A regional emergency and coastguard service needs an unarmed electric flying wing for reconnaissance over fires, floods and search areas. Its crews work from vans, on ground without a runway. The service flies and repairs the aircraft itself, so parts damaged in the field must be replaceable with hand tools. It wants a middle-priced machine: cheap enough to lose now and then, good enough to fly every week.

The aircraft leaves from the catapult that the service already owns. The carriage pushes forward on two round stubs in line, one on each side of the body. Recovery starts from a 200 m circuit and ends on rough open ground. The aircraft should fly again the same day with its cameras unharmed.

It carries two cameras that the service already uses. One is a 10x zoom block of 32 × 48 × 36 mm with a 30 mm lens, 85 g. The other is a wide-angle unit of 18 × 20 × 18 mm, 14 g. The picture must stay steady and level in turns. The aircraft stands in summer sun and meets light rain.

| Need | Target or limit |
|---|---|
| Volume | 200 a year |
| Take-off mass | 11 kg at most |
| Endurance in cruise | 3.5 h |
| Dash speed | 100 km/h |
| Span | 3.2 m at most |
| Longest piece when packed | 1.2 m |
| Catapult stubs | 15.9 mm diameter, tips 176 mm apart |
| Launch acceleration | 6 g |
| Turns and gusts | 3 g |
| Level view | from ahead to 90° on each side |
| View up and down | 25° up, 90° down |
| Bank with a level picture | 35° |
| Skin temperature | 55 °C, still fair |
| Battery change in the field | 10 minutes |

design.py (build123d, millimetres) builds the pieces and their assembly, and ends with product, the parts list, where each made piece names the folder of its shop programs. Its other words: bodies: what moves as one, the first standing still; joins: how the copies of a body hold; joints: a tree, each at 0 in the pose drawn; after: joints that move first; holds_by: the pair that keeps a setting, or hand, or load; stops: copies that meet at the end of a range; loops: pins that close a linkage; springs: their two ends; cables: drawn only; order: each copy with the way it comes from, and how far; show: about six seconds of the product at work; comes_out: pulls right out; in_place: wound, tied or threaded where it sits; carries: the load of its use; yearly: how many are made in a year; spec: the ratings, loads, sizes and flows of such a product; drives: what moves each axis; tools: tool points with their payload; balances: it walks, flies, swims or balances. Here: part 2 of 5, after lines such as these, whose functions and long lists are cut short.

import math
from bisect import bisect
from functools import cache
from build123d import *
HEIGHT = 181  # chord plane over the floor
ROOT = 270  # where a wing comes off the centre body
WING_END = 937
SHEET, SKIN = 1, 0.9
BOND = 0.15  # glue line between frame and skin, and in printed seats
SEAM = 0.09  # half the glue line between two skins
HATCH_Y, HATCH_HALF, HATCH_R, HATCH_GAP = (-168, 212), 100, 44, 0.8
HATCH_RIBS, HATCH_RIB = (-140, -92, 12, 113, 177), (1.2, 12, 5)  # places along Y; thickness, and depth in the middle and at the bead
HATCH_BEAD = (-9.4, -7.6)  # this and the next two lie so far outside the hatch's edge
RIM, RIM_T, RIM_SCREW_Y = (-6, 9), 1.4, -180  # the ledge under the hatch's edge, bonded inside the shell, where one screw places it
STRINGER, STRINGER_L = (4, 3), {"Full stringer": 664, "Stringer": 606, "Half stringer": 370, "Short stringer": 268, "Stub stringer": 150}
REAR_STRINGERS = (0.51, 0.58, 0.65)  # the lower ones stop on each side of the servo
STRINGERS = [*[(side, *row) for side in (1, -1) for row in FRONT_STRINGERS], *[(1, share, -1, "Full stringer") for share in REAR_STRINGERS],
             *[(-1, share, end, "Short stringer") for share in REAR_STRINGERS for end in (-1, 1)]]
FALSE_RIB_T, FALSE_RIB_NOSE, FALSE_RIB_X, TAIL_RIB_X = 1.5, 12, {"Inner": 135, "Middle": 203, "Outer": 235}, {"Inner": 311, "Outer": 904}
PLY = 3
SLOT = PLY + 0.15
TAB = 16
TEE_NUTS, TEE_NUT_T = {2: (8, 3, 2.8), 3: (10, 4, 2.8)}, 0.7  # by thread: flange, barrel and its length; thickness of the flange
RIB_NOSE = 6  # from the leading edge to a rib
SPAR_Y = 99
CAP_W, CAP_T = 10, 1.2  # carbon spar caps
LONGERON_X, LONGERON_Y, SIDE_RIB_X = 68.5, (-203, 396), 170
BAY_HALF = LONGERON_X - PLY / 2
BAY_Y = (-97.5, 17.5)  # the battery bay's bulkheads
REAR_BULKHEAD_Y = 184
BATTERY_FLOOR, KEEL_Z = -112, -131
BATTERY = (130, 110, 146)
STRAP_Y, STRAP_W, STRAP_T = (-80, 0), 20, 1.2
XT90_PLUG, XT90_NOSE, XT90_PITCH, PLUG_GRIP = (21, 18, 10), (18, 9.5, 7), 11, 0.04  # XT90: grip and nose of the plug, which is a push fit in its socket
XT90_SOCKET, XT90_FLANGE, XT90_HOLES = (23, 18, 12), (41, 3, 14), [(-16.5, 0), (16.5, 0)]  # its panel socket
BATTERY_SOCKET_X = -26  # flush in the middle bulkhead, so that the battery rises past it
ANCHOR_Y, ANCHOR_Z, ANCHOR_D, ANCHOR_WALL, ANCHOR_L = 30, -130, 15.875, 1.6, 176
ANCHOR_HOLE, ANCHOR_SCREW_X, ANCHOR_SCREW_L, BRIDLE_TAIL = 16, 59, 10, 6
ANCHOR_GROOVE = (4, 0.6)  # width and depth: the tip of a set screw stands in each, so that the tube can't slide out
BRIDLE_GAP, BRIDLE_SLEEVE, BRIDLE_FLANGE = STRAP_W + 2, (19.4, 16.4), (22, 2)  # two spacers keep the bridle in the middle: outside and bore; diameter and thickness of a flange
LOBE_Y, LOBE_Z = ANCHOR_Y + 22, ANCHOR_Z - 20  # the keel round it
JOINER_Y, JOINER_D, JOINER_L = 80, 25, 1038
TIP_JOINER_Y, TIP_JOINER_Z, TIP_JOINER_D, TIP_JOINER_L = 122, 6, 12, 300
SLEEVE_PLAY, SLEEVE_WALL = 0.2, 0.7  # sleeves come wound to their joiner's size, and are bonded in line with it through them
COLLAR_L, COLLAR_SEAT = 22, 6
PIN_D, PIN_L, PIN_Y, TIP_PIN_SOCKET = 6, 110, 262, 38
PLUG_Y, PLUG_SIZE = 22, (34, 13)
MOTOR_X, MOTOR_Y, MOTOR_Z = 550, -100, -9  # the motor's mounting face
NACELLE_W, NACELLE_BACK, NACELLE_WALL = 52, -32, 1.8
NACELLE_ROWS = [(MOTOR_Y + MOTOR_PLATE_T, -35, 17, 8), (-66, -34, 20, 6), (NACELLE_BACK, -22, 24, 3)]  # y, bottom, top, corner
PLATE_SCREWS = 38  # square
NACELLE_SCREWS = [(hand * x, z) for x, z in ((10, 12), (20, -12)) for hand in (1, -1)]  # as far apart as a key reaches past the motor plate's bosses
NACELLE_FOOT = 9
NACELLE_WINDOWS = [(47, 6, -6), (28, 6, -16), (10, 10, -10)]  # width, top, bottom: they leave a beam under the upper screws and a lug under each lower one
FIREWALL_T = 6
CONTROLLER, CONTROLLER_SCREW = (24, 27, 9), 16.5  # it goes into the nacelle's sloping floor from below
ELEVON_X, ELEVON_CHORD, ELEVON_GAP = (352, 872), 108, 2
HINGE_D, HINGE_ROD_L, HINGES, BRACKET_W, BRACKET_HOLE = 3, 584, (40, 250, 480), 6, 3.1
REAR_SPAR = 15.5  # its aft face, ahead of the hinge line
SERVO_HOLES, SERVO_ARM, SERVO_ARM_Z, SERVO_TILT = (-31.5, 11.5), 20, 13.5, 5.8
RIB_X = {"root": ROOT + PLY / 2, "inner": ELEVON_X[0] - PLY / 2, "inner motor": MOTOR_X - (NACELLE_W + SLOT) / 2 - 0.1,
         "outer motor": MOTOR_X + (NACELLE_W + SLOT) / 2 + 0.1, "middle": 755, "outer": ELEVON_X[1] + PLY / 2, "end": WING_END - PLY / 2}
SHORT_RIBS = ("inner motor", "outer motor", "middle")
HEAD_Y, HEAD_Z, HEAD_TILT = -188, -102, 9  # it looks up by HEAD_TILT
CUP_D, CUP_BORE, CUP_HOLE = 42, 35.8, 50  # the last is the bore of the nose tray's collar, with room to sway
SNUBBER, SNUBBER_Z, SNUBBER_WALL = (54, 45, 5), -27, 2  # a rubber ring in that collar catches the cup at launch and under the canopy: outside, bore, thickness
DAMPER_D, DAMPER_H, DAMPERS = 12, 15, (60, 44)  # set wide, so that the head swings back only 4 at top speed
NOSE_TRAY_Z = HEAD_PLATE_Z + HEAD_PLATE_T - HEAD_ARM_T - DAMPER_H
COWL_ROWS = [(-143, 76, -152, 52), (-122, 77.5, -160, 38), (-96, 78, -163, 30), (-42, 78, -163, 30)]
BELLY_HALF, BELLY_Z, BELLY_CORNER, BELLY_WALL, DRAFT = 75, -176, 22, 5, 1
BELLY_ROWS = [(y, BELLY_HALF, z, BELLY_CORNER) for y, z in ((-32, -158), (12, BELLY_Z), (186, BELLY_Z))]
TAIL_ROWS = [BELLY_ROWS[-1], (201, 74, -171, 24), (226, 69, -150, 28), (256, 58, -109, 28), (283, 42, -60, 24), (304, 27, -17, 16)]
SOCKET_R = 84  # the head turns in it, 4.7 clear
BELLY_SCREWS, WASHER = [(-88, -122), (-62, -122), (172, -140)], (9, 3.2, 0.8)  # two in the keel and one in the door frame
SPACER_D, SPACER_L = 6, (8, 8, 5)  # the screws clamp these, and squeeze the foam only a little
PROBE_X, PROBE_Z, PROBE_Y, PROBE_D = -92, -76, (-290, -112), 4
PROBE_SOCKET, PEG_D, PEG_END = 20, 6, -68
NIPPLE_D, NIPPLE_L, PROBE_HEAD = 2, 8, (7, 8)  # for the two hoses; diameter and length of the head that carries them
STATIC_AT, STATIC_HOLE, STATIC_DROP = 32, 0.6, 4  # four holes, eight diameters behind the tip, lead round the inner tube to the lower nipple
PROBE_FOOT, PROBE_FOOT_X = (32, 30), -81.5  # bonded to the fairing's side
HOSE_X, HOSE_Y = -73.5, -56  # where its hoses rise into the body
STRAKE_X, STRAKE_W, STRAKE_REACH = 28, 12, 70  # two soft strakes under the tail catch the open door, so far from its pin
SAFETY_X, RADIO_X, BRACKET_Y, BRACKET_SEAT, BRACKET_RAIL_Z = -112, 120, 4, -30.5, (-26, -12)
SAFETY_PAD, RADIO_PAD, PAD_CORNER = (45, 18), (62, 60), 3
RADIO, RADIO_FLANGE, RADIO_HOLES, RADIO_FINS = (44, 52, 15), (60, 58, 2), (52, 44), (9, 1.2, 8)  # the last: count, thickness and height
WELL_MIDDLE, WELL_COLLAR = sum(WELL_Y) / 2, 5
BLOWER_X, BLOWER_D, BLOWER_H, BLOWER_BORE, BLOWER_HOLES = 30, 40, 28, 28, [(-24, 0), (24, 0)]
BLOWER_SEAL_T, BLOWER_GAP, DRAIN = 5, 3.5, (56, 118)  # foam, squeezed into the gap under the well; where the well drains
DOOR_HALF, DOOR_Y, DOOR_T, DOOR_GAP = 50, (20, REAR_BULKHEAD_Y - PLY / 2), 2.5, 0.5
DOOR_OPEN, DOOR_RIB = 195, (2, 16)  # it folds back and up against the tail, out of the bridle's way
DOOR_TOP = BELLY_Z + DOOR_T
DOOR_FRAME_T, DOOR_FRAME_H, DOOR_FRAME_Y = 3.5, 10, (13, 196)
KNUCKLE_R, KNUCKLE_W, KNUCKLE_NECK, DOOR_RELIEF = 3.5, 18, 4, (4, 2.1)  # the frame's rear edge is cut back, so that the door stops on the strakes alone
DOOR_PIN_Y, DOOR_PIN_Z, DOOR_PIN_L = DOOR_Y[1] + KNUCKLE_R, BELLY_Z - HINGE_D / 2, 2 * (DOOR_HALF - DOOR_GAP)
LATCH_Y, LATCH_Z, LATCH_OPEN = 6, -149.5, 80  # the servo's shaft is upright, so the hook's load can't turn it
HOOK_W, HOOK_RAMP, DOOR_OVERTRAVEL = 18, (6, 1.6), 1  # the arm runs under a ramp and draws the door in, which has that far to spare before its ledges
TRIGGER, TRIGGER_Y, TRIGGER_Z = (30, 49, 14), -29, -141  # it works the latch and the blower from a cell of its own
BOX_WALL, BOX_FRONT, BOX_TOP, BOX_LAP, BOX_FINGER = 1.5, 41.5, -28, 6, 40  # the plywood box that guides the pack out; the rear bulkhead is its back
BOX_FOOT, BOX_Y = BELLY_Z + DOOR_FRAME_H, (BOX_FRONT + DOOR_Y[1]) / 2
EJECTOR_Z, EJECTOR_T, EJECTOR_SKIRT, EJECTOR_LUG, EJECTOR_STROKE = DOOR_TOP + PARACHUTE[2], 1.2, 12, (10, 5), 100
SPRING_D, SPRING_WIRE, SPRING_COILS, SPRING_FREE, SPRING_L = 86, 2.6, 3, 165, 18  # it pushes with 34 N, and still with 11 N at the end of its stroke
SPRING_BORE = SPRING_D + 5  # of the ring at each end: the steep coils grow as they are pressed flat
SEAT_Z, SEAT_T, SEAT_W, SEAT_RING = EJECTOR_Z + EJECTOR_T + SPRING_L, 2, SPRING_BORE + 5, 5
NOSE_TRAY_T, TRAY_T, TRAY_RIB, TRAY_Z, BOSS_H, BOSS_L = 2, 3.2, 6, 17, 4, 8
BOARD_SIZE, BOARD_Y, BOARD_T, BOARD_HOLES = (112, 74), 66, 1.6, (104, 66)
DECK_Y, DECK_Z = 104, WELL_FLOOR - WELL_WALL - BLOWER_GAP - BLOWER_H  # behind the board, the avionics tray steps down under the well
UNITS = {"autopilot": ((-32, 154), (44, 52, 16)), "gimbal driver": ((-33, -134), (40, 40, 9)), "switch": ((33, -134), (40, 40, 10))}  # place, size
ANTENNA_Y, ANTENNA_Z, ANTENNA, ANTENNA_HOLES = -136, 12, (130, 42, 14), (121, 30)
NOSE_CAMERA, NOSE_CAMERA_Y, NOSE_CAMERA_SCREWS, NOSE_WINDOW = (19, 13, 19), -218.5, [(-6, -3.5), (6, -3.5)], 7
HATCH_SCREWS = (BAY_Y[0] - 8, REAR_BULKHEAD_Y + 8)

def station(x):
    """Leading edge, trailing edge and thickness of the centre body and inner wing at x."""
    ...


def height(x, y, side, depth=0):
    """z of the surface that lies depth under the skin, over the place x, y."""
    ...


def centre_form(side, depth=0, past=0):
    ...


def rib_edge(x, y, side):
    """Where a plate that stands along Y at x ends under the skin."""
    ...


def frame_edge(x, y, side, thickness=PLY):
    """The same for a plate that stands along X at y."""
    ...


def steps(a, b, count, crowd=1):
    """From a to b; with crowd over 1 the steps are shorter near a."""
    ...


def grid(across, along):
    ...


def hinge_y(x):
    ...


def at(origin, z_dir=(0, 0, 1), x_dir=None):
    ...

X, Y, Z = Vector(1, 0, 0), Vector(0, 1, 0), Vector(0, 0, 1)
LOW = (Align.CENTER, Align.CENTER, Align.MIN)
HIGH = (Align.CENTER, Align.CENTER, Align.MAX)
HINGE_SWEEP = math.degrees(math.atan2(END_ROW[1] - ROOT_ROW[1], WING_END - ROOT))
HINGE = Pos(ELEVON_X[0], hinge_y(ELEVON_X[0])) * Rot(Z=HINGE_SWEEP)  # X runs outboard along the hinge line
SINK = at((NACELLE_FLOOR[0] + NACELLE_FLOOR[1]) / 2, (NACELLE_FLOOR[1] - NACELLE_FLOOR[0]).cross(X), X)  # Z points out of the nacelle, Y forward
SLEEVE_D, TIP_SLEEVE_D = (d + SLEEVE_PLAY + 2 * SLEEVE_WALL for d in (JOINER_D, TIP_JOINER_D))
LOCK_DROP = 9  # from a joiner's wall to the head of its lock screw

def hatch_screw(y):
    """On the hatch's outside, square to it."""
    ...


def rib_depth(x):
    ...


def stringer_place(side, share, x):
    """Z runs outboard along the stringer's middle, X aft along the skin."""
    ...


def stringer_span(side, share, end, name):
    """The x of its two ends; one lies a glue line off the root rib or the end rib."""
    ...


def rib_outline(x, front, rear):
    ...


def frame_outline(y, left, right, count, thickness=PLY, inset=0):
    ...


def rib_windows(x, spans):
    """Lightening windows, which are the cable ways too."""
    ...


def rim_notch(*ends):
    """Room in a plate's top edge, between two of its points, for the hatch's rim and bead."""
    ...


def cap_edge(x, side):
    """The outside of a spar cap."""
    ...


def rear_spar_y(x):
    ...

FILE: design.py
@cache
def make_rib(name):
    x = RIB_X[name]
    lead, trail, _ = station(x)
    short, motor, closing = name in SHORT_RIBS, "motor" in name, name in ("root", "end")
    rear = rear_spar_y(x - PLY / 2) if short else trail - 22
    outboard = name in ("outer", "end")
    spans = [] if name == "root" else [(NACELLE_BACK + FIREWALL_T + 10 if motor else lead + 28, 58 if x < MOTOR_X else 86)]
    spans += [(142 if x > MOTOR_X + 100 else 112, 190), (200, 246)]
    with BuildPart() as rib:
        with BuildSketch():
            add(rib_outline(x, lead + RIB_NOSE, rear))
            add(rib_windows(x, spans), mode=Mode.SUBTRACT)
            if short:
                with Locations((rear, 0)):
                    Rectangle(2 * PLY, 10)  # tab into the rear spar
            with Locations((SPAR_Y, 0)):
                Rectangle(SLOT, TAB + 0.15 if closing else 60, align=(Align.CENTER, Align.CENTER if closing else Align.MAX), mode=Mode.SUBTRACT)
            for side in () if closing else (1, -1):
                with Locations((SPAR_Y, cap_edge(x, side) + side * (5 - CAP_T - 0.1))):
                    Rectangle(CAP_W + 0.2, 10, mode=Mode.SUBTRACT)
            for side, share, *kind in STRINGERS:
                start, end = stringer_span(side, share, *kind)
                if start - PLY / 2 < x < end + PLY / 2:
                    place = Plane(stringer_place(side, share, x))
                    with Locations(Pos(place.origin.Y, place.origin.Z) * Rot(Z=math.degrees(math.atan2(place.x_dir.Z, place.x_dir.Y))) * Pos(Y=side * (STRINGER[1] / 2 - 0.1))):
                        Rectangle(STRINGER[0] + 0.8, 2 * STRINGER[1], mode=Mode.SUBTRACT)
            if motor:
                with Locations((NACELLE_BACK + FIREWALL_T / 2, 0)):
                    Rectangle(FIREWALL_T + 0.15, TAB + 0.15, mode=Mode.SUBTRACT)
            if name in ("root", "inner"):
                with Locations((JOINER_Y, 0)):
                    Circle(SLEEVE_D / 2 + 0.08, mode=Mode.SUBTRACT)
            if outboard:
                with Locations((TIP_JOINER_Y, TIP_JOINER_Z)):
                    Circle(TIP_SLEEVE_D / 2 + 0.08, mode=Mode.SUBTRACT)
                with Locations((hinge_y(x), 0)):
                    Circle(HINGE_D / 2 + 0.6, mode=Mode.SUBTRACT)
            if not short:
                with Locations((PIN_Y, 0)):
                    Circle(PIN_D / 2 + (0.12 if outboard else 0.08), mode=Mode.SUBTRACT)
            if name == "root":
                with Locations((PLUG_Y, 0)):
                    RectangleRounded(PLUG_SIZE[0] + 0.3, PLUG_SIZE[1] + 0.3, 2, mode=Mode.SUBTRACT)
        extrude(amount=PLY / 2, both=True)
    return rib.part


SPAR_X = (ROOT + PLY, WING_END - PLY)


def make_spar_web():
    with BuildPart() as web:
        with BuildSketch():
            add(frame_outline(SPAR_Y, *SPAR_X, 8, CAP_W, CAP_T + 0.1))
            with Locations(*[(x, 0) for x in SPAR_X]):
                Rectangle(2 * PLY, TAB)
            with Locations(*[(x, 0) for name, x in RIB_X.items() if name not in ("root", "end")]):
                Rectangle(SLOT, 60, align=(Align.CENTER, Align.MIN), mode=Mode.SUBTRACT)
            with Locations(*[(x, 0) for x in (400, 440, 480, 620, 665, 710, 820)]):
                Circle(11, mode=Mode.SUBTRACT)
        extrude(amount=PLY / 2, both=True)
    return web.part


def make_spar_cap(side):
    outside, inside = ([(x, cap_edge(x, side) - side * depth) for x in steps(*SPAR_X, 8)] for depth in (0, CAP_T))
    with BuildPart() as cap:  # a straight strip, drawn as it lies
        with BuildSketch():
            with BuildLine():
                Spline(outside)
                Spline(inside)
                Line(outside[0], inside[0])
                Line(outside[-1], inside[-1])
            make_face()
        extrude(amount=CAP_W / 2, both=True)
    return cap.part


def along_hinge(x, y):
    """How far along the hinge line the place x lies, at y from that line."""
    sweep = math.radians(HINGE_SWEEP)
    return (x - ELEVON_X[0] + y * math.sin(sweep)) / math.cos(sweep)


def make_rear_spar():
    faces = (-REAR_SPAR, -REAR_SPAR - PLY)
    places = steps(along_hinge(ELEVON_X[0], faces[0]), along_hinge(ELEVON_X[1], faces[1]), 4)
    upper, lower = ([(s, height(p.X, p.Y, side, SKIN + BOND)) for s in places for p in [(HINGE * Pos(s, -REAR_SPAR)).position]] for side in (1, -1))
    with BuildPart() as spar:
        with BuildSketch():
            Polygon(*lower, *upper[::-1], align=None)
            with Locations(*[(along_hinge(RIB_X[name], sum(faces) / 2), 0) for name in SHORT_RIBS]):
                Rectangle(SLOT + 0.3, 10.15, mode=Mode.SUBTRACT)
            with Locations(*[(s, 0) for s in HINGES]):
                Rectangle(BRACKET_W + 0.2, BRACKET_W + 0.2, mode=Mode.SUBTRACT)
        extrude(amount=PLY / 2, both=True)
    return spar.part


def make_firewall():
    half = RIB_X["outer motor"] - PLY / 2 - MOTOR_X
    with BuildPart() as wall:
        with BuildSketch():
            add(frame_outline(NACELLE_BACK + FIREWALL_T / 2, MOTOR_X - half, MOTOR_X + half, 3, FIREWALL_T, 0.03 - BOND))  # the skins slope away from its front edges, and a fillet of glue fills the wedge
            with Locations((MOTOR_X, 0)):
                Rectangle(2 * (half + PLY), TAB)
                RectangleRounded(10, 20, 4, mode=Mode.SUBTRACT)  # leads and cooling air
                with Locations(*NACELLE_SCREWS):
                    Circle(TEE_NUTS[3][1] / 2, mode=Mode.SUBTRACT)
        extrude(amount=FIREWALL_T / 2, both=True)
    return wall.part


BULKHEAD_TABS = (-84, -8)
BATTERY_PLUG_Z = BATTERY_FLOOR + BATTERY[2] + STRAP_T + 0.3 + XT90_PLUG[2] / 2
NOSE_TRAY_TABS, TRAY_TABS = (-182, -122), (44, 120)


def make_longeron():
    front = BAY_Y[0] - PLY / 2
    with BuildSketch() as keel:  # the battery bay's side, with a strut from the anchor tube up to its front
        Polygon((front, 0), (front, KEEL_Z), (-20, KEEL_Z), (ANCHOR_Y - 18, LOBE_Z), (LOBE_Y, LOBE_Z), (LOBE_Y, 0), align=None)
        fillet(keel.vertices().group_by(Axis.Y)[0], 16)
        for corners in (((-80, -100), (-24, -100), (-80, -48)), ((-62, -30), (6, -93), (6, -30))):
            with BuildLine():
                FilletPolyline(*corners, radius=6, close=True)
            make_face(mode=Mode.SUBTRACT)
    with BuildPart() as longeron:
        with BuildSketch():
            add(rib_outline(LONGERON_X, *LONGERON_Y))
            add(keel.sketch)
            add(rib_windows(LONGERON_X, [(200, 262), (274, 340)]), mode=Mode.SUBTRACT)
            for place, size in (((-40, 8), (76, 32)), ((43, -3), (26, 20)), ((61, 32), (62, 16)), ((136, 6), (50, 22)), ((-117, 11), (30, 18))):
                with Locations(place):
                    RectangleRounded(*size, 7, mode=Mode.SUBTRACT)
            for end, way in zip(HATCH_Y, (-1, 1)):
                add(rim_notch(*[(y, rib_edge(LONGERON_X, y, 1)) for y in (end + way * (HATCH_BEAD[0] - 4), end + way * RIM[1])]), mode=Mode.SUBTRACT)
            with Locations(*[(y, rib_edge(LONGERON_X, y, 1)) for y in HATCH_RIBS]):
                Rectangle(HATCH_RIB[0] + 2.4, 2 * rib_depth(LONGERON_X), mode=Mode.SUBTRACT)
            with Locations((JOINER_Y, 0)):
                Circle(SLEEVE_D / 2 + 0.08, mode=Mode.SUBTRACT)
            with Locations((ANCHOR_Y, ANCHOR_Z)):
                Circle(ANCHOR_HOLE / 2, mode=Mode.SUBTRACT)
            with Locations((SPAR_Y, 0)):
                Rectangle(SLOT, 60, align=(Align.CENTER, Align.MAX), mode=Mode.SUBTRACT)
            with Locations((REAR_BULKHEAD_Y, 10), (BAY_Y[0], BULKHEAD_TABS[1]), *[(BAY_Y[1], z) for z in BULKHEAD_TABS]):
                Rectangle(SLOT, TAB + 0.15, mode=Mode.SUBTRACT)
            with Locations((front, BULKHEAD_TABS[0])):
                Rectangle(PLY + SLOT, TAB + 0.15, mode=Mode.SUBTRACT)
            with Locations((sum(BAY_Y) / 2, BATTERY_FLOOR - PLY / 2)):
                Rectangle(2 * TAB + 0.15, SLOT, mode=Mode.SUBTRACT)
            for tabs, tops, thickness in ((NOSE_TRAY_TABS, (NOSE_TRAY_Z, NOSE_TRAY_Z), NOSE_TRAY_T), (TRAY_TABS, (TRAY_Z, DECK_Z), TRAY_T)):
                with Locations(*[(y, top - thickness / 2) for y, top in zip(tabs, tops)]):
                    Rectangle(TAB + 0.2, thickness + 0.2, mode=Mode.SUBTRACT)
            with Locations(*BELLY_SCREWS[:2]):
                Circle(TEE_NUTS[3][1] / 2, mode=Mode.SUBTRACT)
        extrude(amount=PLY / 2, both=True)
    return longeron.part


def make_side_rib():
    lead, trail, _ = station(SIDE_RIB_X)
    with BuildPart() as rib:
        with BuildSketch():
            add(rib_outline(SIDE_RIB_X, lead + RIB_NOSE, trail - 22))
            add(rib_windows(SIDE_RIB_X, [(-100, -28), (-18, 58), (112, 190), (200, 280)]), mode=Mode.SUBTRACT)
            with Locations((JOINER_Y, 0)):
                Circle(SLEEVE_D / 2 + 0.08, mode=Mode.SUBTRACT)
            with Locations((SPAR_Y, 0)):
                Rectangle(SLOT, 60, align=(Align.CENTER, Align.MAX), mode=Mode.SUBTRACT)
        extrude(amount=PLY / 2, both=True)
    return rib.part


def make_false_rib(name):
    x = FALSE_RIB_X[name]
    lead, trail, _ = station(x)
    with BuildPart() as rib:
        with BuildSketch():
            add(rib_outline(x, lead + FALSE_RIB_NOSE, trail - 22))
            add(rib_windows(x, [(-90, -42), (-34, 58), (108, 190), (198, 280)]), mode=Mode.SUBTRACT)
            with Locations((JOINER_Y, 0)):
                Circle(SLEEVE_D / 2 + 0.08, mode=Mode.SUBTRACT)
            with Locations((SPAR_Y, 0)):
                Rectangle(SLOT, 60, align=(Align.CENTER, Align.MAX), mode=Mode.SUBTRACT)
            if x < SIDE_RIB_X:
                with Locations((BRACKET_Y, 0)):
                    Rectangle(RADIO_PAD[1] + 4, 60, align=(Align.CENTER, Align.MAX), mode=Mode.SUBTRACT)  # over the brackets
        extrude(amount=FALSE_RIB_T / 2, both=True)
    return rib.part


def make_tail_rib(name):
    """Beside an elevon's end, from the last stringer aft."""
    x = TAIL_RIB_X[name]
    lead, trail, _ = station(x)
    y, d = (PIN_Y, PIN_D + 0.6) if x < ELEVON_X[0] else (hinge_y(x), HINGE_D + 2)
    with BuildPart() as rib:
        with BuildSketch():
            add(rib_outline(x, lead + REAR_STRINGERS[-1] * (trail - lead) + STRINGER[0], trail - 22))
            with Locations((y, 0)):
                Circle(d / 2, mode=Mode.SUBTRACT)
        extrude(amount=FALSE_RIB_T / 2, both=True)
    return rib.part


def make_centre_rib():
    x = ROOT - PLY / 2
    lead, trail, _ = station(x)
    with BuildPart() as rib:
        with BuildSketch():
            add(rib_outline(x, lead + RIB_NOSE, trail - 22))
            add(rib_windows(x, [(-84, -12), (112, 190), (200, 246)]), mode=Mode.SUBTRACT)
            with Locations((JOINER_Y, 0)):
                Circle(SLEEVE_D / 2 + 0.08, mode=Mode.SUBTRACT)
            with Locations((PIN_Y, 0)):
                Circle(PIN_D / 2 + 0.12, mode=Mode.SUBTRACT)
            with Locations((SPAR_Y, 0)):
                Rectangle(SLOT, TAB + 0.15, mode=Mode.SUBTRACT)
            with Locations((PLUG_Y, 0)):
                RectangleRounded(PLUG_SIZE[0] + 0.3, PLUG_SIZE[1] + 0.3, 2, mode=Mode.SUBTRACT)
        extrude(amount=PLY / 2, both=True)
    return rib.part


def make_centre_spar():
    half = ROOT - PLY
    with BuildPart() as spar:
        with BuildSketch():
            add(frame_outline(SPAR_Y, -half, half, 44))
            Rectangle(2 * ROOT, TAB)
            with Locations((0, TRAY_Z - TRAY_T)):
                Rectangle(2 * LONGERON_X, 80, align=(Align.CENTER, Align.MIN), mode=Mode.SUBTRACT)  # under the avionics tray
            with Locations(*[(hand * x, 0) for hand in (1, -1) for x in (LONGERON_X, SIDE_RIB_X)]):
                Rectangle(SLOT, 80, align=(Align.CENTER, Align.MIN), mode=Mode.SUBTRACT)
            with Locations(*[(hand * x, 0) for hand in (1, -1) for x in FALSE_RIB_X.values()]):
                Rectangle(FALSE_RIB_T + 0.15, 80, align=(Align.CENTER, Align.MIN), mode=Mode.SUBTRACT)
            for hand in (1, -1):
                add(rim_notch(*[(hand * x, frame_edge(x, SPAR_Y, 1)) for x in (HATCH_HALF + HATCH_BEAD[0] - 1, HATCH_HALF + RIM[1] + 1)]), mode=Mode.SUBTRACT)
            for x, z, radius in ((32, -6, 12), (86, 13, 9)):  # cable ways
                with Locations((x, z), (-x, z)):
                    Circle(radius, mode=Mode.SUBTRACT)
        extrude(amount=PLY / 2, both=True)
    return spar.part


def make_bay_bulkhead(end):
    """end: 0 ahead of the battery, 1 behind it."""
    with BuildPart() as bulkhead:
        with BuildSketch():
            add(frame_outline(BAY_Y[end], -BAY_HALF, BAY_HALF, 12))
            with Locations((0, BATTERY_FLOOR - PLY)):
                Rectangle(2 * BAY_HALF, PLY - BATTERY_FLOOR, align=(Align.CENTER, Align.MIN))
            with Locations(*[(0, z) for z in BULKHEAD_TABS]):
                Rectangle(2 * LONGERON_X + PLY, TAB)
            with Locations((0, -62)):
                RectangleRounded((100, 88)[end], 68, 12, mode=Mode.SUBTRACT)
            if end:
                Circle(5, mode=Mode.SUBTRACT)  # the key reaches the joiner's centre screw through this
                with Locations((BATTERY_SOCKET_X, BATTERY_PLUG_Z)):
                    Rectangle(XT90_SOCKET[0] + 0.3, XT90_SOCKET[2] + 0.3, mode=Mode.SUBTRACT)
            else:
                with Locations((0, 4)):
                    RectangleRounded(104, 28, 8, mode=Mode.SUBTRACT)
        extrude(amount=PLY / 2, both=True)
        if end:
            with Locations(*socket_screws()):
                CounterSinkHole(1.7, 3.36, counter_sink_angle=90)
    return bulkhead.part


def socket_screws():
    """On the middle bulkhead's front face."""
    return [(BATTERY_SOCKET_X + x, BATTERY_PLUG_Z + y, PLY / 2) for x, y in XT90_HOLES]


def make_rear_bulkhead():
    """It goes on down as the back of the parachute box, and takes what pushes on the door frame's rear lip."""
    with BuildPart() as bulkhead:
        with BuildSketch():
            add(frame_outline(REAR_BULKHEAD_Y, -BAY_HALF, BAY_HALF, 12))
            Rectangle(2 * DOOR_HALF, -BOX_FOOT, align=(Align.CENTER, Align.MAX))
            Rectangle(2 * (DOOR_HALF + BOX_WALL), -BOX_FOOT - BOX_FINGER, align=(Align.CENTER, Align.MAX))
            with Locations((0, 10)):
                Rectangle(2 * LONGERON_X + PLY, TAB)
            with Locations((0, 20)):
                RectangleRounded(84, 40, 12, mode=Mode.SUBTRACT)
        extrude(amount=PLY / 2, both=True)
    return bulkhead.part


def make_battery_tray():
    middle = sum(BAY_Y) / 2
    with BuildPart() as tray:
        with BuildSketch():
            with Locations((0, middle)):
                Rectangle(2 * BAY_HALF, BAY_Y[1] - BAY_Y[0] - PLY)
                Rectangle(2 * LONGERON_X + PLY, 2 * TAB)
                with GridLocations(56, 0, 2, 1):
                    RectangleRounded(40, 36, 8, mode=Mode.SUBTRACT)
            with Locations(*[(hand * (BATTERY[0] / 2 + 5), y) for hand in (1, -1) for y in STRAP_Y]):
                Rectangle(10, STRAP_W + 1, mode=Mode.SUBTRACT)
        extrude(amount=PLY / 2, both=True)
    return tray.part


def make_hatch_block(end):
    y, way = HATCH_SCREWS[end], (1, -1)[end]
    seat = hatch_screw(y) * Pos(Z=-SKIN - 0.05)
    with BuildPart() as block:
        with Locations((0, y - way * 0.5, seat.position.Z - 20)):
            Box(16, 14, 26, align=LOW)
        chamfer(block.edges().filter_by(Axis.X).group_by(Axis.Z)[0].sort_by(Axis.Y)[-end], 6)
        split(bisect_by=Plane(seat), keep=Keep.BOTTOM)
        with Locations(seat):
            Hole(2, 8)  # M3 heat-set insert
    return block.part


def make_collar(tube_d, lock):
    """Closes a sleeve against a rib: Z along the joiner from that rib, Y up. lock: where the lock screw stands."""
    bore, outside = tube_d + SLEEVE_PLAY + 0.2, tube_d + SLEEVE_PLAY + 2 * SLEEVE_WALL
    with BuildPart() as collar:
        Cylinder(outside / 2 + 2, COLLAR_L, align=LOW)
        with Locations(at((0, 0, lock), -Y)):
            Cylinder(5.5, tube_d / 2 + LOCK_DROP, align=LOW)
        Cylinder(bore / 2, COLLAR_L, align=LOW, mode=Mode.SUBTRACT)
        with Locations((0, 0, COLLAR_L)):
            Hole(outside / 2 + BOND, COLLAR_SEAT)
        with Locations(at((0, -tube_d / 2 - LOCK_DROP, lock), -Y)):
            Hole(2.5, LOCK_DROP + 2)  # M4 heat-set insert
    return collar.part


def make_centre_collar():
    """Round the centre sleeve, with a foot on the spar: Z along the joiner, X aft. Its screw enters the joiner on the neutral axis."""
    with BuildPart() as collar:
        Cylinder(SLEEVE_D / 2 + 2, COLLAR_L - COLLAR_SEAT)
        Box(SPAR_Y - PLY / 2 - JOINER_Y, 16, COLLAR_L - COLLAR_SEAT, align=(Align.MIN, Align.CENTER, Align.CENTER))
        with Locations(at((0, 0, 0), -X)):
            Cylinder(5.5, JOINER_D / 2 + LOCK_DROP, align=LOW)
        Hole(SLEEVE_D / 2 + BOND)
        with Locations(at((-JOINER_D / 2 - LOCK_DROP, 0, 0), -X)):
            Hole(2.5, LOCK_DROP + 2)  # M4 heat-set insert
    return collar.part


def make_tube(outside, bore, length, holes=()):
    """Cut from bought tube or rod, along Z from 0; a hole goes through one wall, and is its z, its direction and its diameter."""
    with BuildPart() as tube:
        Cylinder(outside / 2, length, align=LOW)
        chamfer(tube.edges().filter_by(GeomType.CIRCLE), min(0.5, (outside - bore) / 8))
        if bore:
            Cylinder(bore / 2, length, align=LOW, mode=Mode.SUBTRACT)
        for z, direction, d in holes:
            with Locations(at((0, 0, z), direction)):
                Cylinder(d / 2, outside, align=LOW, mode=Mode.SUBTRACT)
    return tube.part


def make_nose_tray():
    rear = BAY_Y[0] - PLY / 2
    half = [(BAY_HALF, rear), (BAY_HALF, -196), (42, -217), (12, -226)]
    with BuildPart() as tray:
        with BuildSketch():
            Polygon(*half[::-1], *[(-x, y) for x, y in half], align=None)
            with Locations(*[(0, y) for y in NOSE_TRAY_TABS]):
                Rectangle(2 * LONGERON_X + PLY, TAB)
            with Locations((0, HEAD_Y)):
                with Locations(*grid(*DAMPERS)):
                    Circle(1.7, mode=Mode.SUBTRACT)
            with Locations(UNITS["gimbal driver"][0], UNITS["switch"][0]):
                RectangleRounded(22, 22, 5, mode=Mode.SUBTRACT)
        extrude(amount=-NOSE_TRAY_T)
        with Locations(*[(0, y, -NOSE_TRAY_T) for y in (HEAD_Y + 29, rear - 8)]):
            Box(2 * BAY_HALF, 2.5, TRAY_RIB + 3, align=HIGH)
        with Locations(*[(hand * (BAY_HALF - 1), (rear - 192) / 2, -NOSE_TRAY_T) for hand in (1, -1)]):
            Box(2, rear + 192, TRAY_RIB, align=HIGH)  # flanges, bonded to the longerons
        with Locations(*[(hand * 42, HEAD_Y, -NOSE_TRAY_T) for hand in (1, -1)]):
            Box(2.5, 56, TRAY_RIB, align=HIGH)
        with Locations((0, HEAD_Y, -NOSE_TRAY_T)):
            Box(2 * BAY_HALF, 2.5, TRAY_RIB + 3, align=HIGH)
        with Locations(at((0, HEAD_Y, SNUBBER_Z - NOSE_TRAY_Z), -Z)):  # the snubber's collar, which the lower shell is bonded round
            Cylinder(SNUBBER[0] / 2 + SNUBBER_WALL, NOSE_TRAY_Z - SNUBBER_Z, align=HIGH)
            CounterBoreHole(CUP_HOLE / 2, SNUBBER[0] / 2 + 0.05, SNUBBER[2], NOSE_TRAY_Z - SNUBBER_Z)
        with Locations(*[(x, y, BOSS_H) for x, y in unit_screws("gimbal driver") + unit_screws("switch")]):
            Cylinder(2.8, BOSS_L, align=HIGH)
            Hole(0.85, BOSS_L)
        with Locations((0, ANTENNA_Y)):
            with Locations(*grid(*ANTENNA_HOLES)):
                Cylinder(3.5, ANTENNA_Z - NOSE_TRAY_Z, align=LOW)
                Cylinder(1.1, 2 * (ANTENNA_Z - NOSE_TRAY_Z), mode=Mode.SUBTRACT)
        with Locations((0, NOSE_CAMERA_Y)):
            with Locations(*NOSE_CAMERA_SCREWS):
                Hole(1.2)
    return tray.part


def make_snubber():
    """Its notches let the pan stop screw and the pan motor's lead pass."""
    outside, bore, thickness = SNUBBER
    with BuildPart() as snubber:
        with BuildSketch():
            Circle(outside / 2)
            Circle(bore / 2, mode=Mode.SUBTRACT)
            RectangleRounded(bore + 2, 7, 1, mode=Mode.SUBTRACT)
        extrude(amount=thickness)
    return snubber.part


def unit_screws(name):
    (x, y), (width, length, _) = UNITS[name]
    return [(x + i, y + j) for i, j in grid(width - 6, length - 6)]


def make_avionics_tray():
    """The power board stands on its upper deck, autopilot and blower on the lower one."""
    front, rear, deck = BAY_Y[1] + PLY / 2, REAR_BULKHEAD_Y - PLY / 2, DECK_Z - TRAY_Z
    with BuildPart() as tray:
        for (start, end), tab, z in zip(((front, DECK_Y), (DECK_Y - 2.5, rear)), TRAY_TABS, (0, deck)):
            with Locations((0, (start + end) / 2, z)):
                Box(2 * BAY_HALF, end - start, TRAY_T, align=HIGH)
                with GridLocations(2 * BAY_HALF - 3, 0, 2, 1):
                    Box(3, end - start, TRAY_RIB, align=LOW)  # flanges, bonded to the longerons
            with Locations((0, tab, z)):
                Box(2 * LONGERON_X + PLY, TAB, TRAY_T, align=HIGH)
        with BuildSketch():
            with Locations((0, front)):
                RectangleRounded(84, 2 * (BOARD_Y - front + 24), 8)  # leads come up ahead of the power board
        extrude(amount=-TRAY_T, mode=Mode.SUBTRACT)
        with BuildSketch(Plane.XY.offset(deck)):
            with Locations(UNITS["autopilot"][0]):
                RectangleRounded(26, 34, 6)
            with Locations((BLOWER_X, WELL_MIDDLE)):
                Circle(BLOWER_BORE / 2)
            with Locations(DRAIN):
                Circle(5)
        extrude(amount=-TRAY_T, mode=Mode.SUBTRACT)
        with BuildSketch(Plane.XZ.offset(-DECK_Y)):  # the riser between the decks
            Rectangle(2 * BAY_HALF, -deck, align=(Align.CENTER, Align.MAX))
            with Locations((BLOWER_X, (deck - TRAY_T) / 2), (-BLOWER_X, (deck - TRAY_T) / 2)):
                RectangleRounded(44, -deck - TRAY_T - 4, 6, mode=Mode.SUBTRACT)
        extrude(amount=2.5)
        with Locations((0, front, 0)):
            Box(2 * BAY_HALF, 2.5, 12, align=(Align.CENTER, Align.MIN, Align.MAX))  # this rail takes the push of a plug or screwdriver
        with Locations(*[(x, y, deck + BOSS_H) for x, y in unit_screws("autopilot")]):
            Cylinder(2.8, BOSS_H + TRAY_T, align=HIGH)
            Hole(0.85, BOSS_L)
        with Locations(*[(BLOWER_X + x, WELL_MIDDLE + y, deck) for x, y in BLOWER_HOLES]):
            Cylinder(2.8, TRAY_T + 2, align=HIGH)
            Hole(0.85, BOSS_L)
        with Locations((0, BOARD_Y)):
            with Locations(*grid(*BOARD_HOLES)):
                Cylinder(3.4, BOSS_H + 2, align=LOW)
                Cylinder(1.1, 4 * BOSS_H, mode=Mode.SUBTRACT)
    return tray.part


def root_bracket(x, pad, opening, screws, pilot):
    """Two rails from a longeron to its side rib carry a pad, which stands through the lower shell."""
    bottom, top = BRACKET_RAIL_Z
    with BuildPart() as bracket:
        with BuildSketch(Plane.XY.offset(bottom)):
            with Locations((math.copysign(LONGERON_X + SIDE_RIB_X, x) / 2, BRACKET_Y)):
                Rectangle(SIDE_RIB_X - LONGERON_X - SLOT, pad[1] + 1)
                Rectangle(SIDE_RIB_X - LONGERON_X - SLOT - 4, pad[1] - 4, mode=Mode.SUBTRACT)
        extrude(amount=top - bottom)
        with BuildSketch(Plane.XY.offset(BRACKET_SEAT)):
            with Locations((x, BRACKET_Y)):
                RectangleRounded(*pad, PAD_CORNER)
                Rectangle(*[size + 0.6 for size in opening], mode=Mode.SUBTRACT)
                with Locations(*screws):
                    Circle(pilot / 2, mode=Mode.SUBTRACT)
        extrude(amount=BOSS_L)
    return bracket.part


def make_safety_bracket():
    return root_bracket(SAFETY_X, SAFETY_PAD, XT90_SOCKET[::2], XT90_HOLES, 2.2)


def make_radio_bracket():
    return root_bracket(RADIO_X, RADIO_PAD, RADIO[:2], grid(*RADIO_HOLES), 1.7)


# Belly fairing and parachute door

LATCH = at((0, LATCH_Y, LATCH_Z), -Z, X)
DOOR_PIN = at((0, DOOR_PIN_Y, DOOR_PIN_Z), X)
TRIGGER_PLACE = Pos(sum(SERVO_HOLES) / 2, TRIGGER_Y, TRIGGER_Z) * Rot(Z=90)
TRIGGER_HOLES = (TRIGGER[0] - 6, TRIGGER[1] - 6)
ANCHOR_SCREW = at((ANCHOR_SCREW_X, ANCHOR_Y, ANCHOR_Z - ANCHOR_D / 2 + ANCHOR_GROOVE[1] - ANCHOR_SCREW_L), -Z)


def belly_side(half, z):
    return half + (z - LOBE_Z) * math.tan(math.radians(DRAFT))


def belly_section(y, half, bottom, corner):
    face = Face(Wire.make_polygon([(hand * belly_side(half, z), y, z) for hand, z in ((1, bottom), (1, 20), (-1, 20), (-1, bottom))]))
    return face.fillet_2d(corner, face.vertices().group_by(Axis.Z)[0]).outer_wire()


def belly_form():
    with BuildPart() as form:
        add(Solid.make_loft([belly_section(*row) for row in COWL_ROWS + BELLY_ROWS], ruled=True))
        add(Solid.make_loft([belly_section(*row) for row in TAIL_ROWS]))
        add(door_strakes())
    return form.part

def door_strakes():
    """The open door's outside lies on their tips, and crushes them by 3 at most."""
    tip = (Pos(DOOR_PIN_Y, DOOR_PIN_Z) * Rot(Z=DOOR_OPEN - 180) * Pos(STRAKE_REACH, DOOR_PIN_Z - BELLY_Z)).position
    top, lean = TAIL_ROWS[4][2], math.tan(math.radians(DRAFT))
    return [Solid.make_loft([Wire.make_polygon([(x + way * (STRAKE_W / 2 + lean * (z - tip.Y)), y, z) for way, y in ((1, front), (1, rear), (-1, rear), (-1, front))])
                             for z, front, rear in ((tip.Y, TAIL_ROWS[1][0], tip.X), (top, TAIL_ROWS[3][0], tip.X + 22))], ruled=True) for x in (STRAKE_X, -STRAKE_X)]


def head_socket():
    with BuildPart() as socket:
        with BuildSketch(Plane.XZ.offset(-HEAD_Y)):
            with Locations((0, HEAD_Z)):
                Circle(SOCKET_R)
                Rectangle(SOCKET_R, -HEAD_Z, align=Align.MIN)
            split(bisect_by=Plane.YZ)
        revolve(axis=Axis((0, HEAD_Y, 0), Z), revolution_arc=180)
    return socket.part


def belly_room():
    """Its sides lie on the battery bay's."""
    half, front = LONGERON_X + PLY / 2 + 0.05, BAY_Y[0] - PLY / 2 - 0.2
    tail = [(y - k * 1.2, min(width - BELLY_WALL, half), bottom + BELLY_WALL * (1 - k / 5), corner - BELLY_WALL) for k, (y, width, bottom, corner) in enumerate(TAIL_ROWS)]
    tail[0] = (tail[0][0], half, *tail[0][2:])
    with BuildPart() as room:
        add(Solid.make_loft([belly_section(y, half, bottom + BELLY_WALL, corner - BELLY_WALL) for y, _, bottom, corner in ((front - 5, *BELLY_ROWS[0][1:]), *BELLY_ROWS)], ruled=True))
        add(Solid.make_loft([belly_section(*row) for row in tail]))
        split(bisect_by=Plane((0, front, KEEL_Z), z_dir=Y.rotate(Axis.X, 0.6)))
        with BuildSketch(Plane.XY.offset(BELLY_Z - 1)):
            with Locations((0, sum(DOOR_FRAME_Y) / 2)):
                Rectangle(2 * (DOOR_HALF + DOOR_FRAME_T) + 0.6, DOOR_FRAME_Y[1] - DOOR_FRAME_Y[0] + 0.6)  # the door frame stands free in this opening
        extrude(amount=DOOR_FRAME_H + 6, taper=-DRAFT)
        with BuildSketch(Plane.XY.offset(PROBE_Z - 10)):
            with Locations((HOSE_X + 2, HOSE_Y)):
                Rectangle(8, 12)  # groove for the probe's hoses
        extrude(amount=-PROBE_Z, taper=-DRAFT)
    return room.part


def belly_seat():
    """The lower shell, which the fairing's rim lies against."""
    return centre_form(-1).translate((0, 0, -0.1))


def belly_screw_x(y, z):
    return belly_side(COWL_ROWS[-1][1] if y < COWL_ROWS[-1][0] else BELLY_HALF, z)


BELLY_HOLES = [*[(at((hand * belly_screw_x(y, z), y, z), X * hand), SPACER_D + 0.1, 12) for hand in (1, -1) for y, z in BELLY_SCREWS],  # mouth, diameter, depth
               (at((-80, PROBE_Y[1] - PROBE_SOCKET / 2, PROBE_Z), -X), PEG_D + 0.1, 80 + PEG_END + 0.5), (at((-80, HOSE_Y, PROBE_Z), -X), 14, 10),
               *[(at((hand * belly_side(BELLY_HALF, ANCHOR_Z), ANCHOR_Y, ANCHOR_Z), X * hand), ANCHOR_HOLE + 1, 12) for hand in (1, -1)],
               *[(at((hand * ANCHOR_SCREW_X, ANCHOR_Y, BELLY_Z), -Z), 5, 12) for hand in (1, -1)]]  # for the anchor screws' key; they drain the belly too


def make_fairing():
    with BuildPart() as fairing:
        add(belly_form())
        add([head_socket(), belly_room()], mode=Mode.SUBTRACT)
        split(bisect_by=Plane.XY.offset(-6), keep=Keep.BOTTOM)
        add(belly_seat(), mode=Mode.SUBTRACT)
        for mouth, d, depth in BELLY_HOLES:
            with Locations(mouth):
                Cylinder(d / 2, 2 * depth, mode=Mode.SUBTRACT)
    return fairing.part


def make_probe_holder():
    peg_y = PROBE_Y[1] - PROBE_SOCKET / 2
    with BuildPart() as holder:
        with BuildSketch(Plane.YZ.offset(PROBE_FOOT_X)):
            with Locations((peg_y, PROBE_Z)):
                RectangleRounded(*PROBE_FOOT, 6)
        extrude(amount=6)
        add(Pos(X=-SEAM) * belly_form(), mode=Mode.SUBTRACT)
        with Locations(at((PROBE_X, peg_y, PROBE_Z), X)):
            Cylinder(PEG_D / 2, PEG_END - PROBE_X, align=LOW)
        with Locations((PROBE_X, peg_y, PROBE_Z)):
            Box(PROBE_FOOT_X + 1 - PROBE_X, PROBE_SOCKET, PEG_D + 0.6, align=(Align.MIN, Align.CENTER, Align.CENTER))  # a knock bends the tube before it breaks this web
        with Locations(at((PROBE_X, PROBE_Y[1], PROBE_Z), -Y)):
            Cylinder(4, PROBE_SOCKET, align=LOW)
            Cylinder(PROBE_D / 2 + BOND, PROBE_SOCKET, align=LOW, mode=Mode.SUBTRACT)
    return holder.part


def make_probe():
    """Z points forward from its head, Y up."""
    length, (head_d, head_l) = PROBE_Y[1] - PROBE_Y[0], PROBE_HEAD
    with BuildPart() as probe:
        Cylinder(PROBE_D / 2, length, align=LOW)
        chamfer(probe.edges().group_by(Axis.Z)[-1], 1)
        with BuildSketch():
            SlotCenterPoint((0, -STATIC_DROP / 2), (0, 0), head_d)
        extrude(amount=-head_l)
        with Locations((0, 0, -head_l), (0, -STATIC_DROP, -head_l)):
            Cylinder(NIPPLE_D / 2, NIPPLE_L, align=HIGH)
        Hole(0.5)
        with BuildSketch(Plane.XY.offset(-head_l / 2)):
            Circle(1.4)
            Circle(0.9, mode=Mode.SUBTRACT)
        extrude(amount=head_l / 2 + length - STATIC_AT + 1, mode=Mode.SUBTRACT)
        with Locations((0, 0, length - STATIC_AT)):
            with PolarLocations(1.1, 4):
                Cylinder(STATIC_HOLE / 2, PROBE_D, rotation=(0, 90, 0), align=LOW, mode=Mode.SUBTRACT)
        with Locations((0, -1.1, 1 - head_l / 2)):
            Box(1.2, STATIC_DROP, 1.2, align=(Align.CENTER, Align.MAX, Align.CENTER), mode=Mode.SUBTRACT)
        with Locations((0, -STATIC_DROP, 1 - head_l / 2)):
            Cylinder(0.5, head_l + NIPPLE_L, align=HIGH, mode=Mode.SUBTRACT)
    return probe.part


def make_door_frame():
    """It is bonded to the parachute box and the rear bulkhead, and the aircraft stands on it."""
    front, rear = DOOR_FRAME_Y
    half, knuckle, wall = DOOR_HALF + DOOR_FRAME_T, DOOR_HALF - DOOR_GAP - KNUCKLE_W - 0.3, DOOR_HALF + BOX_WALL + BOND
    (screw_y, screw_z), seat = BELLY_SCREWS[2], LATCH_Z - 2
    with BuildPart() as frame:
        with Locations((0, (front + rear) / 2, BELLY_Z)):
            Box(2 * half, rear - front, DOOR_FRAME_H, align=LOW)
        chamfer(frame.edges().group_by(Axis.Z)[0].sort_by(Axis.Y)[-1], *DOOR_RELIEF, reference=frame.faces().sort_by(Axis.Z)[0])
        with Locations((0, sum(DOOR_Y) / 2, BELLY_Z)):
            Box(2 * DOOR_HALF, DOOR_Y[1] - DOOR_Y[0], DOOR_FRAME_H, align=LOW, mode=Mode.SUBTRACT)
        with Locations((0, DOOR_PIN_Y, BELLY_Z + KNUCKLE_NECK + DOOR_GAP)):
            Box(2 * DOOR_HALF, 2 * KNUCKLE_R + 1, DOOR_FRAME_H, align=HIGH, mode=Mode.SUBTRACT)  # room for the door's knuckles
        with BuildSketch(Plane.YZ):  # the bridle glances off this lip, and the catapult's carriage bears on it
            with Locations((DOOR_PIN_Y, DOOR_PIN_Z)):
                Circle(KNUCKLE_R)
                with Locations((-KNUCKLE_R, 0)):
                    Rectangle(2 * KNUCKLE_R + 1, DOOR_FRAME_H, align=Align.MIN)
        extrude(amount=knuckle, both=True)
        with Locations(DOOR_PIN):
            Cylinder(HINGE_D / 2 + BOND, 2 * knuckle, mode=Mode.SUBTRACT)
        with Locations(*[(hand * (DOOR_HALF + HOOK_W) / 2, DOOR_Y[0], DOOR_TOP + DOOR_OVERTRAVEL) for hand in (1, -1)]):
            Box(DOOR_HALF - HOOK_W, 6, 2, align=LOW)  # a door that is pushed in stops on these ledges
        with BuildSketch(*[Plane.YZ.offset(hand * (half - DOOR_FRAME_T / 2)) for hand in (1, -1)]):  # skids, level with the lip
            Polygon((front, BELLY_Z), (front + 12, -HEIGHT), (front + 24, -HEIGHT), (front + 36, BELLY_Z), align=None)
        extrude(amount=DOOR_FRAME_T / 2, both=True)
        with BuildSketch(Plane.XY.offset(BOX_FOOT)):  # the box is bonded inside this rim, flush with the opening, so that the pack finds no ledge
            with Locations((0, DOOR_Y[0])):
                Rectangle(2 * half, DOOR_Y[1] + PLY + 3 - DOOR_Y[0], align=(Align.CENTER, Align.MIN))
                Rectangle(2 * wall, DOOR_Y[1] + PLY + BOND - DOOR_Y[0], align=(Align.CENTER, Align.MIN), mode=Mode.SUBTRACT)
        extrude(amount=BOX_LAP)
        for hand in (1, -1):  # outriggers for the fairing's rear screws
            outside = LONGERON_X + PLY / 2
            with BuildSketch(Plane.XZ.offset(-screw_y)):
                Polygon(*[(hand * x, z) for x, z in ((wall, BOX_FOOT), (half, BOX_FOOT), (outside - 1, screw_z - 2), (wall, screw_z - 2))][::hand], align=None)
            extrude(amount=1.5, both=True)
            with Locations(at((hand * outside, screw_y, screw_z), X * hand)):
                Cylinder(4.5, outside - wall, align=HIGH)
                Hole(2, 9)  # M3 heat-set insert
        with BuildSketch(*[Plane.YZ.offset(x) for x in SERVO_HOLES]):  # two rails carry the latch servo and its trigger
            nose, step = TRIGGER_Y - TRIGGER[0] / 2, TRIGGER_Y + TRIGGER[0] / 2
            Polygon((front, BOX_FOOT), (DOOR_Y[0], BOX_FOOT), (DOOR_Y[0], seat), (step, seat), (step, TRIGGER_Z), (nose, TRIGGER_Z), (nose, TRIGGER_Z - BOSS_L), (step, seat - BOSS_L + 2),
                    (LATCH_Y - 4, seat - BOSS_L), (front, seat - BOSS_L), align=None)
        extrude(amount=2.8, both=True)
        with Locations(*[(x, LATCH_Y, seat) for x in SERVO_HOLES], *spread(TRIGGER_PLACE, grid(*TRIGGER_HOLES))):
            Cylinder(0.85, BOSS_L + 1, align=HIGH, mode=Mode.SUBTRACT)
    return frame.part


BOX_TABS, SEAT_TABS, SEAT_TAB = (-50, -130), (-24, 24), 12
LUG_TOP = EJECTOR_Z + EJECTOR_SKIRT


def make_box_wall():
    """A side of the parachute box, drawn flat: X aft, Y up. It has a shoulder under each bulkhead."""
    front, under_bay = BAY_Y[1] + PLY / 2, BATTERY_FLOOR - PLY
    with BuildPart() as wall:
        with BuildSketch():
            Polygon((front, BOX_TOP), (front, under_bay), (front - PLY, under_bay), (front - PLY, BOX_FOOT), (DOOR_Y[1] + PLY, BOX_FOOT), (DOOR_Y[1] + PLY, BOX_FOOT + BOX_FINGER),
                    (DOOR_Y[1], BOX_FOOT + BOX_FINGER), (DOOR_Y[1], BOX_TOP), align=None)
            with Locations((ANCHOR_Y, ANCHOR_Z)):
                Circle(ANCHOR_HOLE / 2 + 0.2, mode=Mode.SUBTRACT)
            with Locations(*[(BOX_FRONT - BOX_WALL / 2, z) for z in BOX_TABS]):
                Rectangle(BOX_WALL + 0.15, TAB + 0.15, mode=Mode.SUBTRACT)
            with Locations(*[(BOX_Y + y, SEAT_Z + SEAT_T / 2) for y in SEAT_TABS]):
                Rectangle(SEAT_TAB + 0.3, SEAT_T + 0.2, mode=Mode.SUBTRACT)
            with Locations((BOX_Y, LUG_TOP)):
                Rectangle(EJECTOR_LUG[0] + 2, EJECTOR_LUG[1] + EJECTOR_STROKE, align=(Align.CENTER, Align.MAX), mode=Mode.SUBTRACT)  # its ends stop the ejector
        extrude(amount=BOX_WALL / 2, both=True)
    return wall.part


def make_box_front():
    foot = DOOR_TOP + DOOR_RIB[1] + 1
    with BuildPart() as wall:
        with BuildSketch():
            with Locations((0, BOX_TOP)):
                Rectangle(2 * DOOR_HALF, BOX_TOP - foot, align=(Align.CENTER, Align.MAX))
            with Locations(*[(0, z) for z in BOX_TABS]):
                Rectangle(2 * (DOOR_HALF + BOX_WALL), TAB)
            with Locations((0, foot)):
                RectangleRounded(2 * STRAP_W, 2 * (ANCHOR_Z + ANCHOR_D / 2 - foot), 8, mode=Mode.SUBTRACT)  # the bridle swings aft through this
        extrude(amount=BOX_WALL / 2, both=True)
    return wall.part


def spring_ring():
    with BuildSketch() as ring:
        Circle(SPRING_BORE / 2 + 1.2)
        Circle(SPRING_BORE / 2, mode=Mode.SUBTRACT)
    return ring.sketch


def make_spring_seat():
    """The spring bears on z = 0, from below."""
    with BuildPart() as seat:
        with BuildSketch():
            Rectangle(2 * DOOR_HALF - 0.2, SEAT_W)
            with Locations(*[(0, y) for y in SEAT_TABS]):
                Rectangle(2 * (DOOR_HALF + BOX_WALL), SEAT_TAB)
            Circle(SPRING_D / 2 - 6, mode=Mode.SUBTRACT)
        extrude(amount=SEAT_T)
        with BuildSketch():
            add(spring_ring())
            with GridLocations(0, SEAT_W - 2, 1, 2):
                Rectangle(2 * DOOR_HALF - 0.2, 2)
        extrude(amount=-SEAT_RING)
    return seat.part


def make_ejector_plate():
    """It lies on the pack at z = 0; its skirt slides in the box, and a lug runs in the slot of each side."""
    width, length = 2 * DOOR_HALF - 1.2, DOOR_Y[1] - BOX_FRONT - 1.6
    with BuildPart() as plate:
        with BuildSketch():
            RectangleRounded(width, length, 6)
        extrude(amount=EJECTOR_SKIRT)
        with BuildSketch(Plane.XY.offset(EJECTOR_T)):
            RectangleRounded(width - 2, length - 2, 5)
        extrude(amount=EJECTOR_SKIRT, mode=Mode.SUBTRACT)
        with BuildSketch(Plane.XY.offset(EJECTOR_T)):
            with GridLocations(SPRING_D / 2, 0, 2, 1):
                Rectangle(1.2, length - 1)
            Rectangle(width - 1, 1.2)
            Circle(SPRING_BORE / 2 + 0.5, mode=Mode.SUBTRACT)
            add(spring_ring())
        extrude(amount=SEAT_RING)
        with Locations(*[(hand * (width / 2 + 1), 0, EJECTOR_SKIRT) for hand in (1, -1)]):
            Box(6, *EJECTOR_LUG, align=HIGH)
    return plate.part


def make_anchor_tube():
    with BuildPart() as tube:
        Cylinder(ANCHOR_D / 2, ANCHOR_L)
        chamfer(tube.edges().filter_by(GeomType.CIRCLE), LEAD_IN)
        Hole(ANCHOR_D / 2 - ANCHOR_WALL)
        width, depth = ANCHOR_GROOVE
        with BuildSketch(Plane.XZ):
            with Locations(*[(ANCHOR_D / 2, hand * ANCHOR_SCREW_X) for hand in (1, -1)]):
                Rectangle(2 * depth, width)
        revolve(axis=Axis.Z, mode=Mode.SUBTRACT)
    return tube.part


def make_anchor_bush():
    """Z runs from a longeron to the parachute box, Y up. Its flange spreads the tube's load over the plywood."""
    with BuildPart() as bush:
        Cylinder(16, 3, align=LOW)
        Cylinder(ANCHOR_D / 2 + 2.5, BAY_HALF - DOOR_HALF - BOX_WALL - BOND, align=LOW)
        screw = at((0, ANCHOR_GROOVE[1] - ANCHOR_D / 2 - ANCHOR_SCREW_L, BAY_HALF - ANCHOR_SCREW_X), -Y)
        with Locations(screw):
            Cylinder(4.5, ANCHOR_SCREW_L + 4, align=HIGH)
            CounterBoreHole(1.7, 2, 5, ANCHOR_SCREW_L + 4)  # M3 heat-set insert
        Hole(ANCHOR_HOLE / 2 + 0.1)
    return bush.part


def make_bridle_spacer():
    """Z runs along the anchor tube from the bridle's eye to a side of the parachute box, so that the aircraft hangs with its wings level."""
    outside, bore = BRIDLE_SLEEVE
    with BuildPart() as spacer:
        Cylinder(BRIDLE_FLANGE[0] / 2, BRIDLE_FLANGE[1], align=LOW)
        Cylinder(outside / 2, DOOR_HALF - BOND - BRIDLE_GAP / 2, align=LOW)
        Hole(bore / 2)
        chamfer(spacer.edges().group_by(Axis.Z)[0], LEAD_IN)
    return spacer.part


def make_door():
    front, rear, half = DOOR_Y[0] + DOOR_GAP, DOOR_Y[1] - DOOR_GAP, DOOR_HALF - DOOR_GAP
    post, arm_top = LATCH_Y + SERVO_ARM + 3.6, LATCH_Z - SERVO_ARM_Z + 0.8
    with BuildPart() as door:
        with Locations((0, (front + rear) / 2, BELLY_Z)):
            Box(2 * half, rear - front, DOOR_T, align=LOW)
        with BuildSketch(Plane.YZ):  # the hook that lies on the latch servo's arm
            Polygon((post, DOOR_TOP), (post + 9, DOOR_TOP), (post + 4, arm_top + 4), (post - 6, arm_top + 4), (post - 6, arm_top), (post, arm_top), align=None)
        extrude(amount=HOOK_W / 2, both=True)
        run, rise = HOOK_RAMP
        for hand in (1, -1):
            with BuildSketch(Plane.XZ.offset(-post)):
                Polygon(*[(hand * (HOOK_W / 2 - x), arm_top + z) for x, z in ((run, 0), (0, 0), (0, rise))][::hand], align=None)
            extrude(amount=6, mode=Mode.SUBTRACT)
        with Locations((0, post + 1.5, DOOR_TOP)):
            Box(2 * half, 3, 9, align=LOW)  # carries the hook's load to the stiffeners
        with Locations((0, rear, DOOR_TOP)):
            Box(2 * half, 1.5, 6, align=(Align.CENTER, Align.MAX, Align.MIN))  # spans between the knuckles
        with BuildSketch(*[Plane.YZ.offset(hand * (half - DOOR_RIB[0] / 2)) for hand in (1, -1)]):  # stiffeners, which slope at both ends so that no line catches
            Polygon((post, DOOR_TOP), (rear, DOOR_TOP), (rear, DOOR_TOP + 6), (rear - 55, DOOR_TOP + DOOR_RIB[1]), (post + 35, DOOR_TOP + DOOR_RIB[1]), (post, DOOR_TOP + 9), align=None)
        extrude(amount=DOOR_RIB[0] / 2, both=True)
        for hand in (1, -1):
            with BuildSketch(Plane.YZ.offset(hand * (half - KNUCKLE_W / 2))):
                with Locations((DOOR_PIN_Y, DOOR_PIN_Z)):
                    Circle(KNUCKLE_R)
                    with Locations((0, BELLY_Z - DOOR_PIN_Z + KNUCKLE_NECK)):
                        Rectangle(10, KNUCKLE_NECK, align=Align.MAX)
                    Circle(HINGE_D / 2 + 0.15, mode=Mode.SUBTRACT)
            extrude(amount=KNUCKLE_W / 2, both=True)
    return door.part


def make_door_pin():
    with BuildPart() as pin:
        Cylinder(HINGE_D / 2, DOOR_PIN_L)
    return pin.part


# Propulsion

def nacelle_section(y, bottom, top, corner, wall=0):
    face = Face.make_rect(NACELLE_W - 2 * wall, top - bottom - 2 * wall, Plane((0, y, (top + bottom) / 2), X, -Y))
    return face.fillet_2d(max(corner - wall, 1), face.vertices()).outer_wire()


def make_nacelle():
    front = NACELLE_ROWS[0][0]
    with BuildPart() as room:
        add(Solid.make_loft([nacelle_section(*row, NACELLE_WALL) for row in NACELLE_ROWS], ruled=True))
        split(bisect_by=Plane.XZ.offset(NACELLE_FOOT - NACELLE_BACK))
    with BuildPart() as nacelle:
        add(Solid.make_loft([nacelle_section(*row) for row in NACELLE_ROWS], ruled=True))
        chamfer(nacelle.faces().sort_by(Axis.Y)[-1].edges(), 1)
        add(room.part, mode=Mode.SUBTRACT)
        with Locations(at((0, front, MOTOR_Z), -Y, X)):
            with Locations(*grid(PLATE_SCREWS, PLATE_SCREWS)):
                Cylinder(5.8, 9, align=HIGH)
                Hole(2, 9)  # M3 heat-set inserts
        with Locations(SINK):
            with Locations((CONTROLLER_SCREW, 0), (-CONTROLLER_SCREW, 0)):
                Cylinder(3, BOSS_L, align=HIGH)
                Hole(0.85, BOSS_L)
            Box(CONTROLLER[0] + 0.6, CONTROLLER[1] + 0.6, 2 * CONTROLLER[2], mode=Mode.SUBTRACT)
        with Locations(at((0, NACELLE_BACK - NACELLE_FOOT, 0), -Y, X)):
            with Locations(*NACELLE_SCREWS):
                Hole(1.7, NACELLE_FOOT)
        with BuildSketch(Plane.XZ.offset(-NACELLE_BACK)) as window:
            for width, top, bottom in NACELLE_WINDOWS:
                with Locations((0, (top + bottom) / 2)):
                    Rectangle(width, top - bottom)
            fillet(window.vertices(), 1)
        extrude(amount=NACELLE_FOOT, mode=Mode.SUBTRACT)
    return nacelle.part
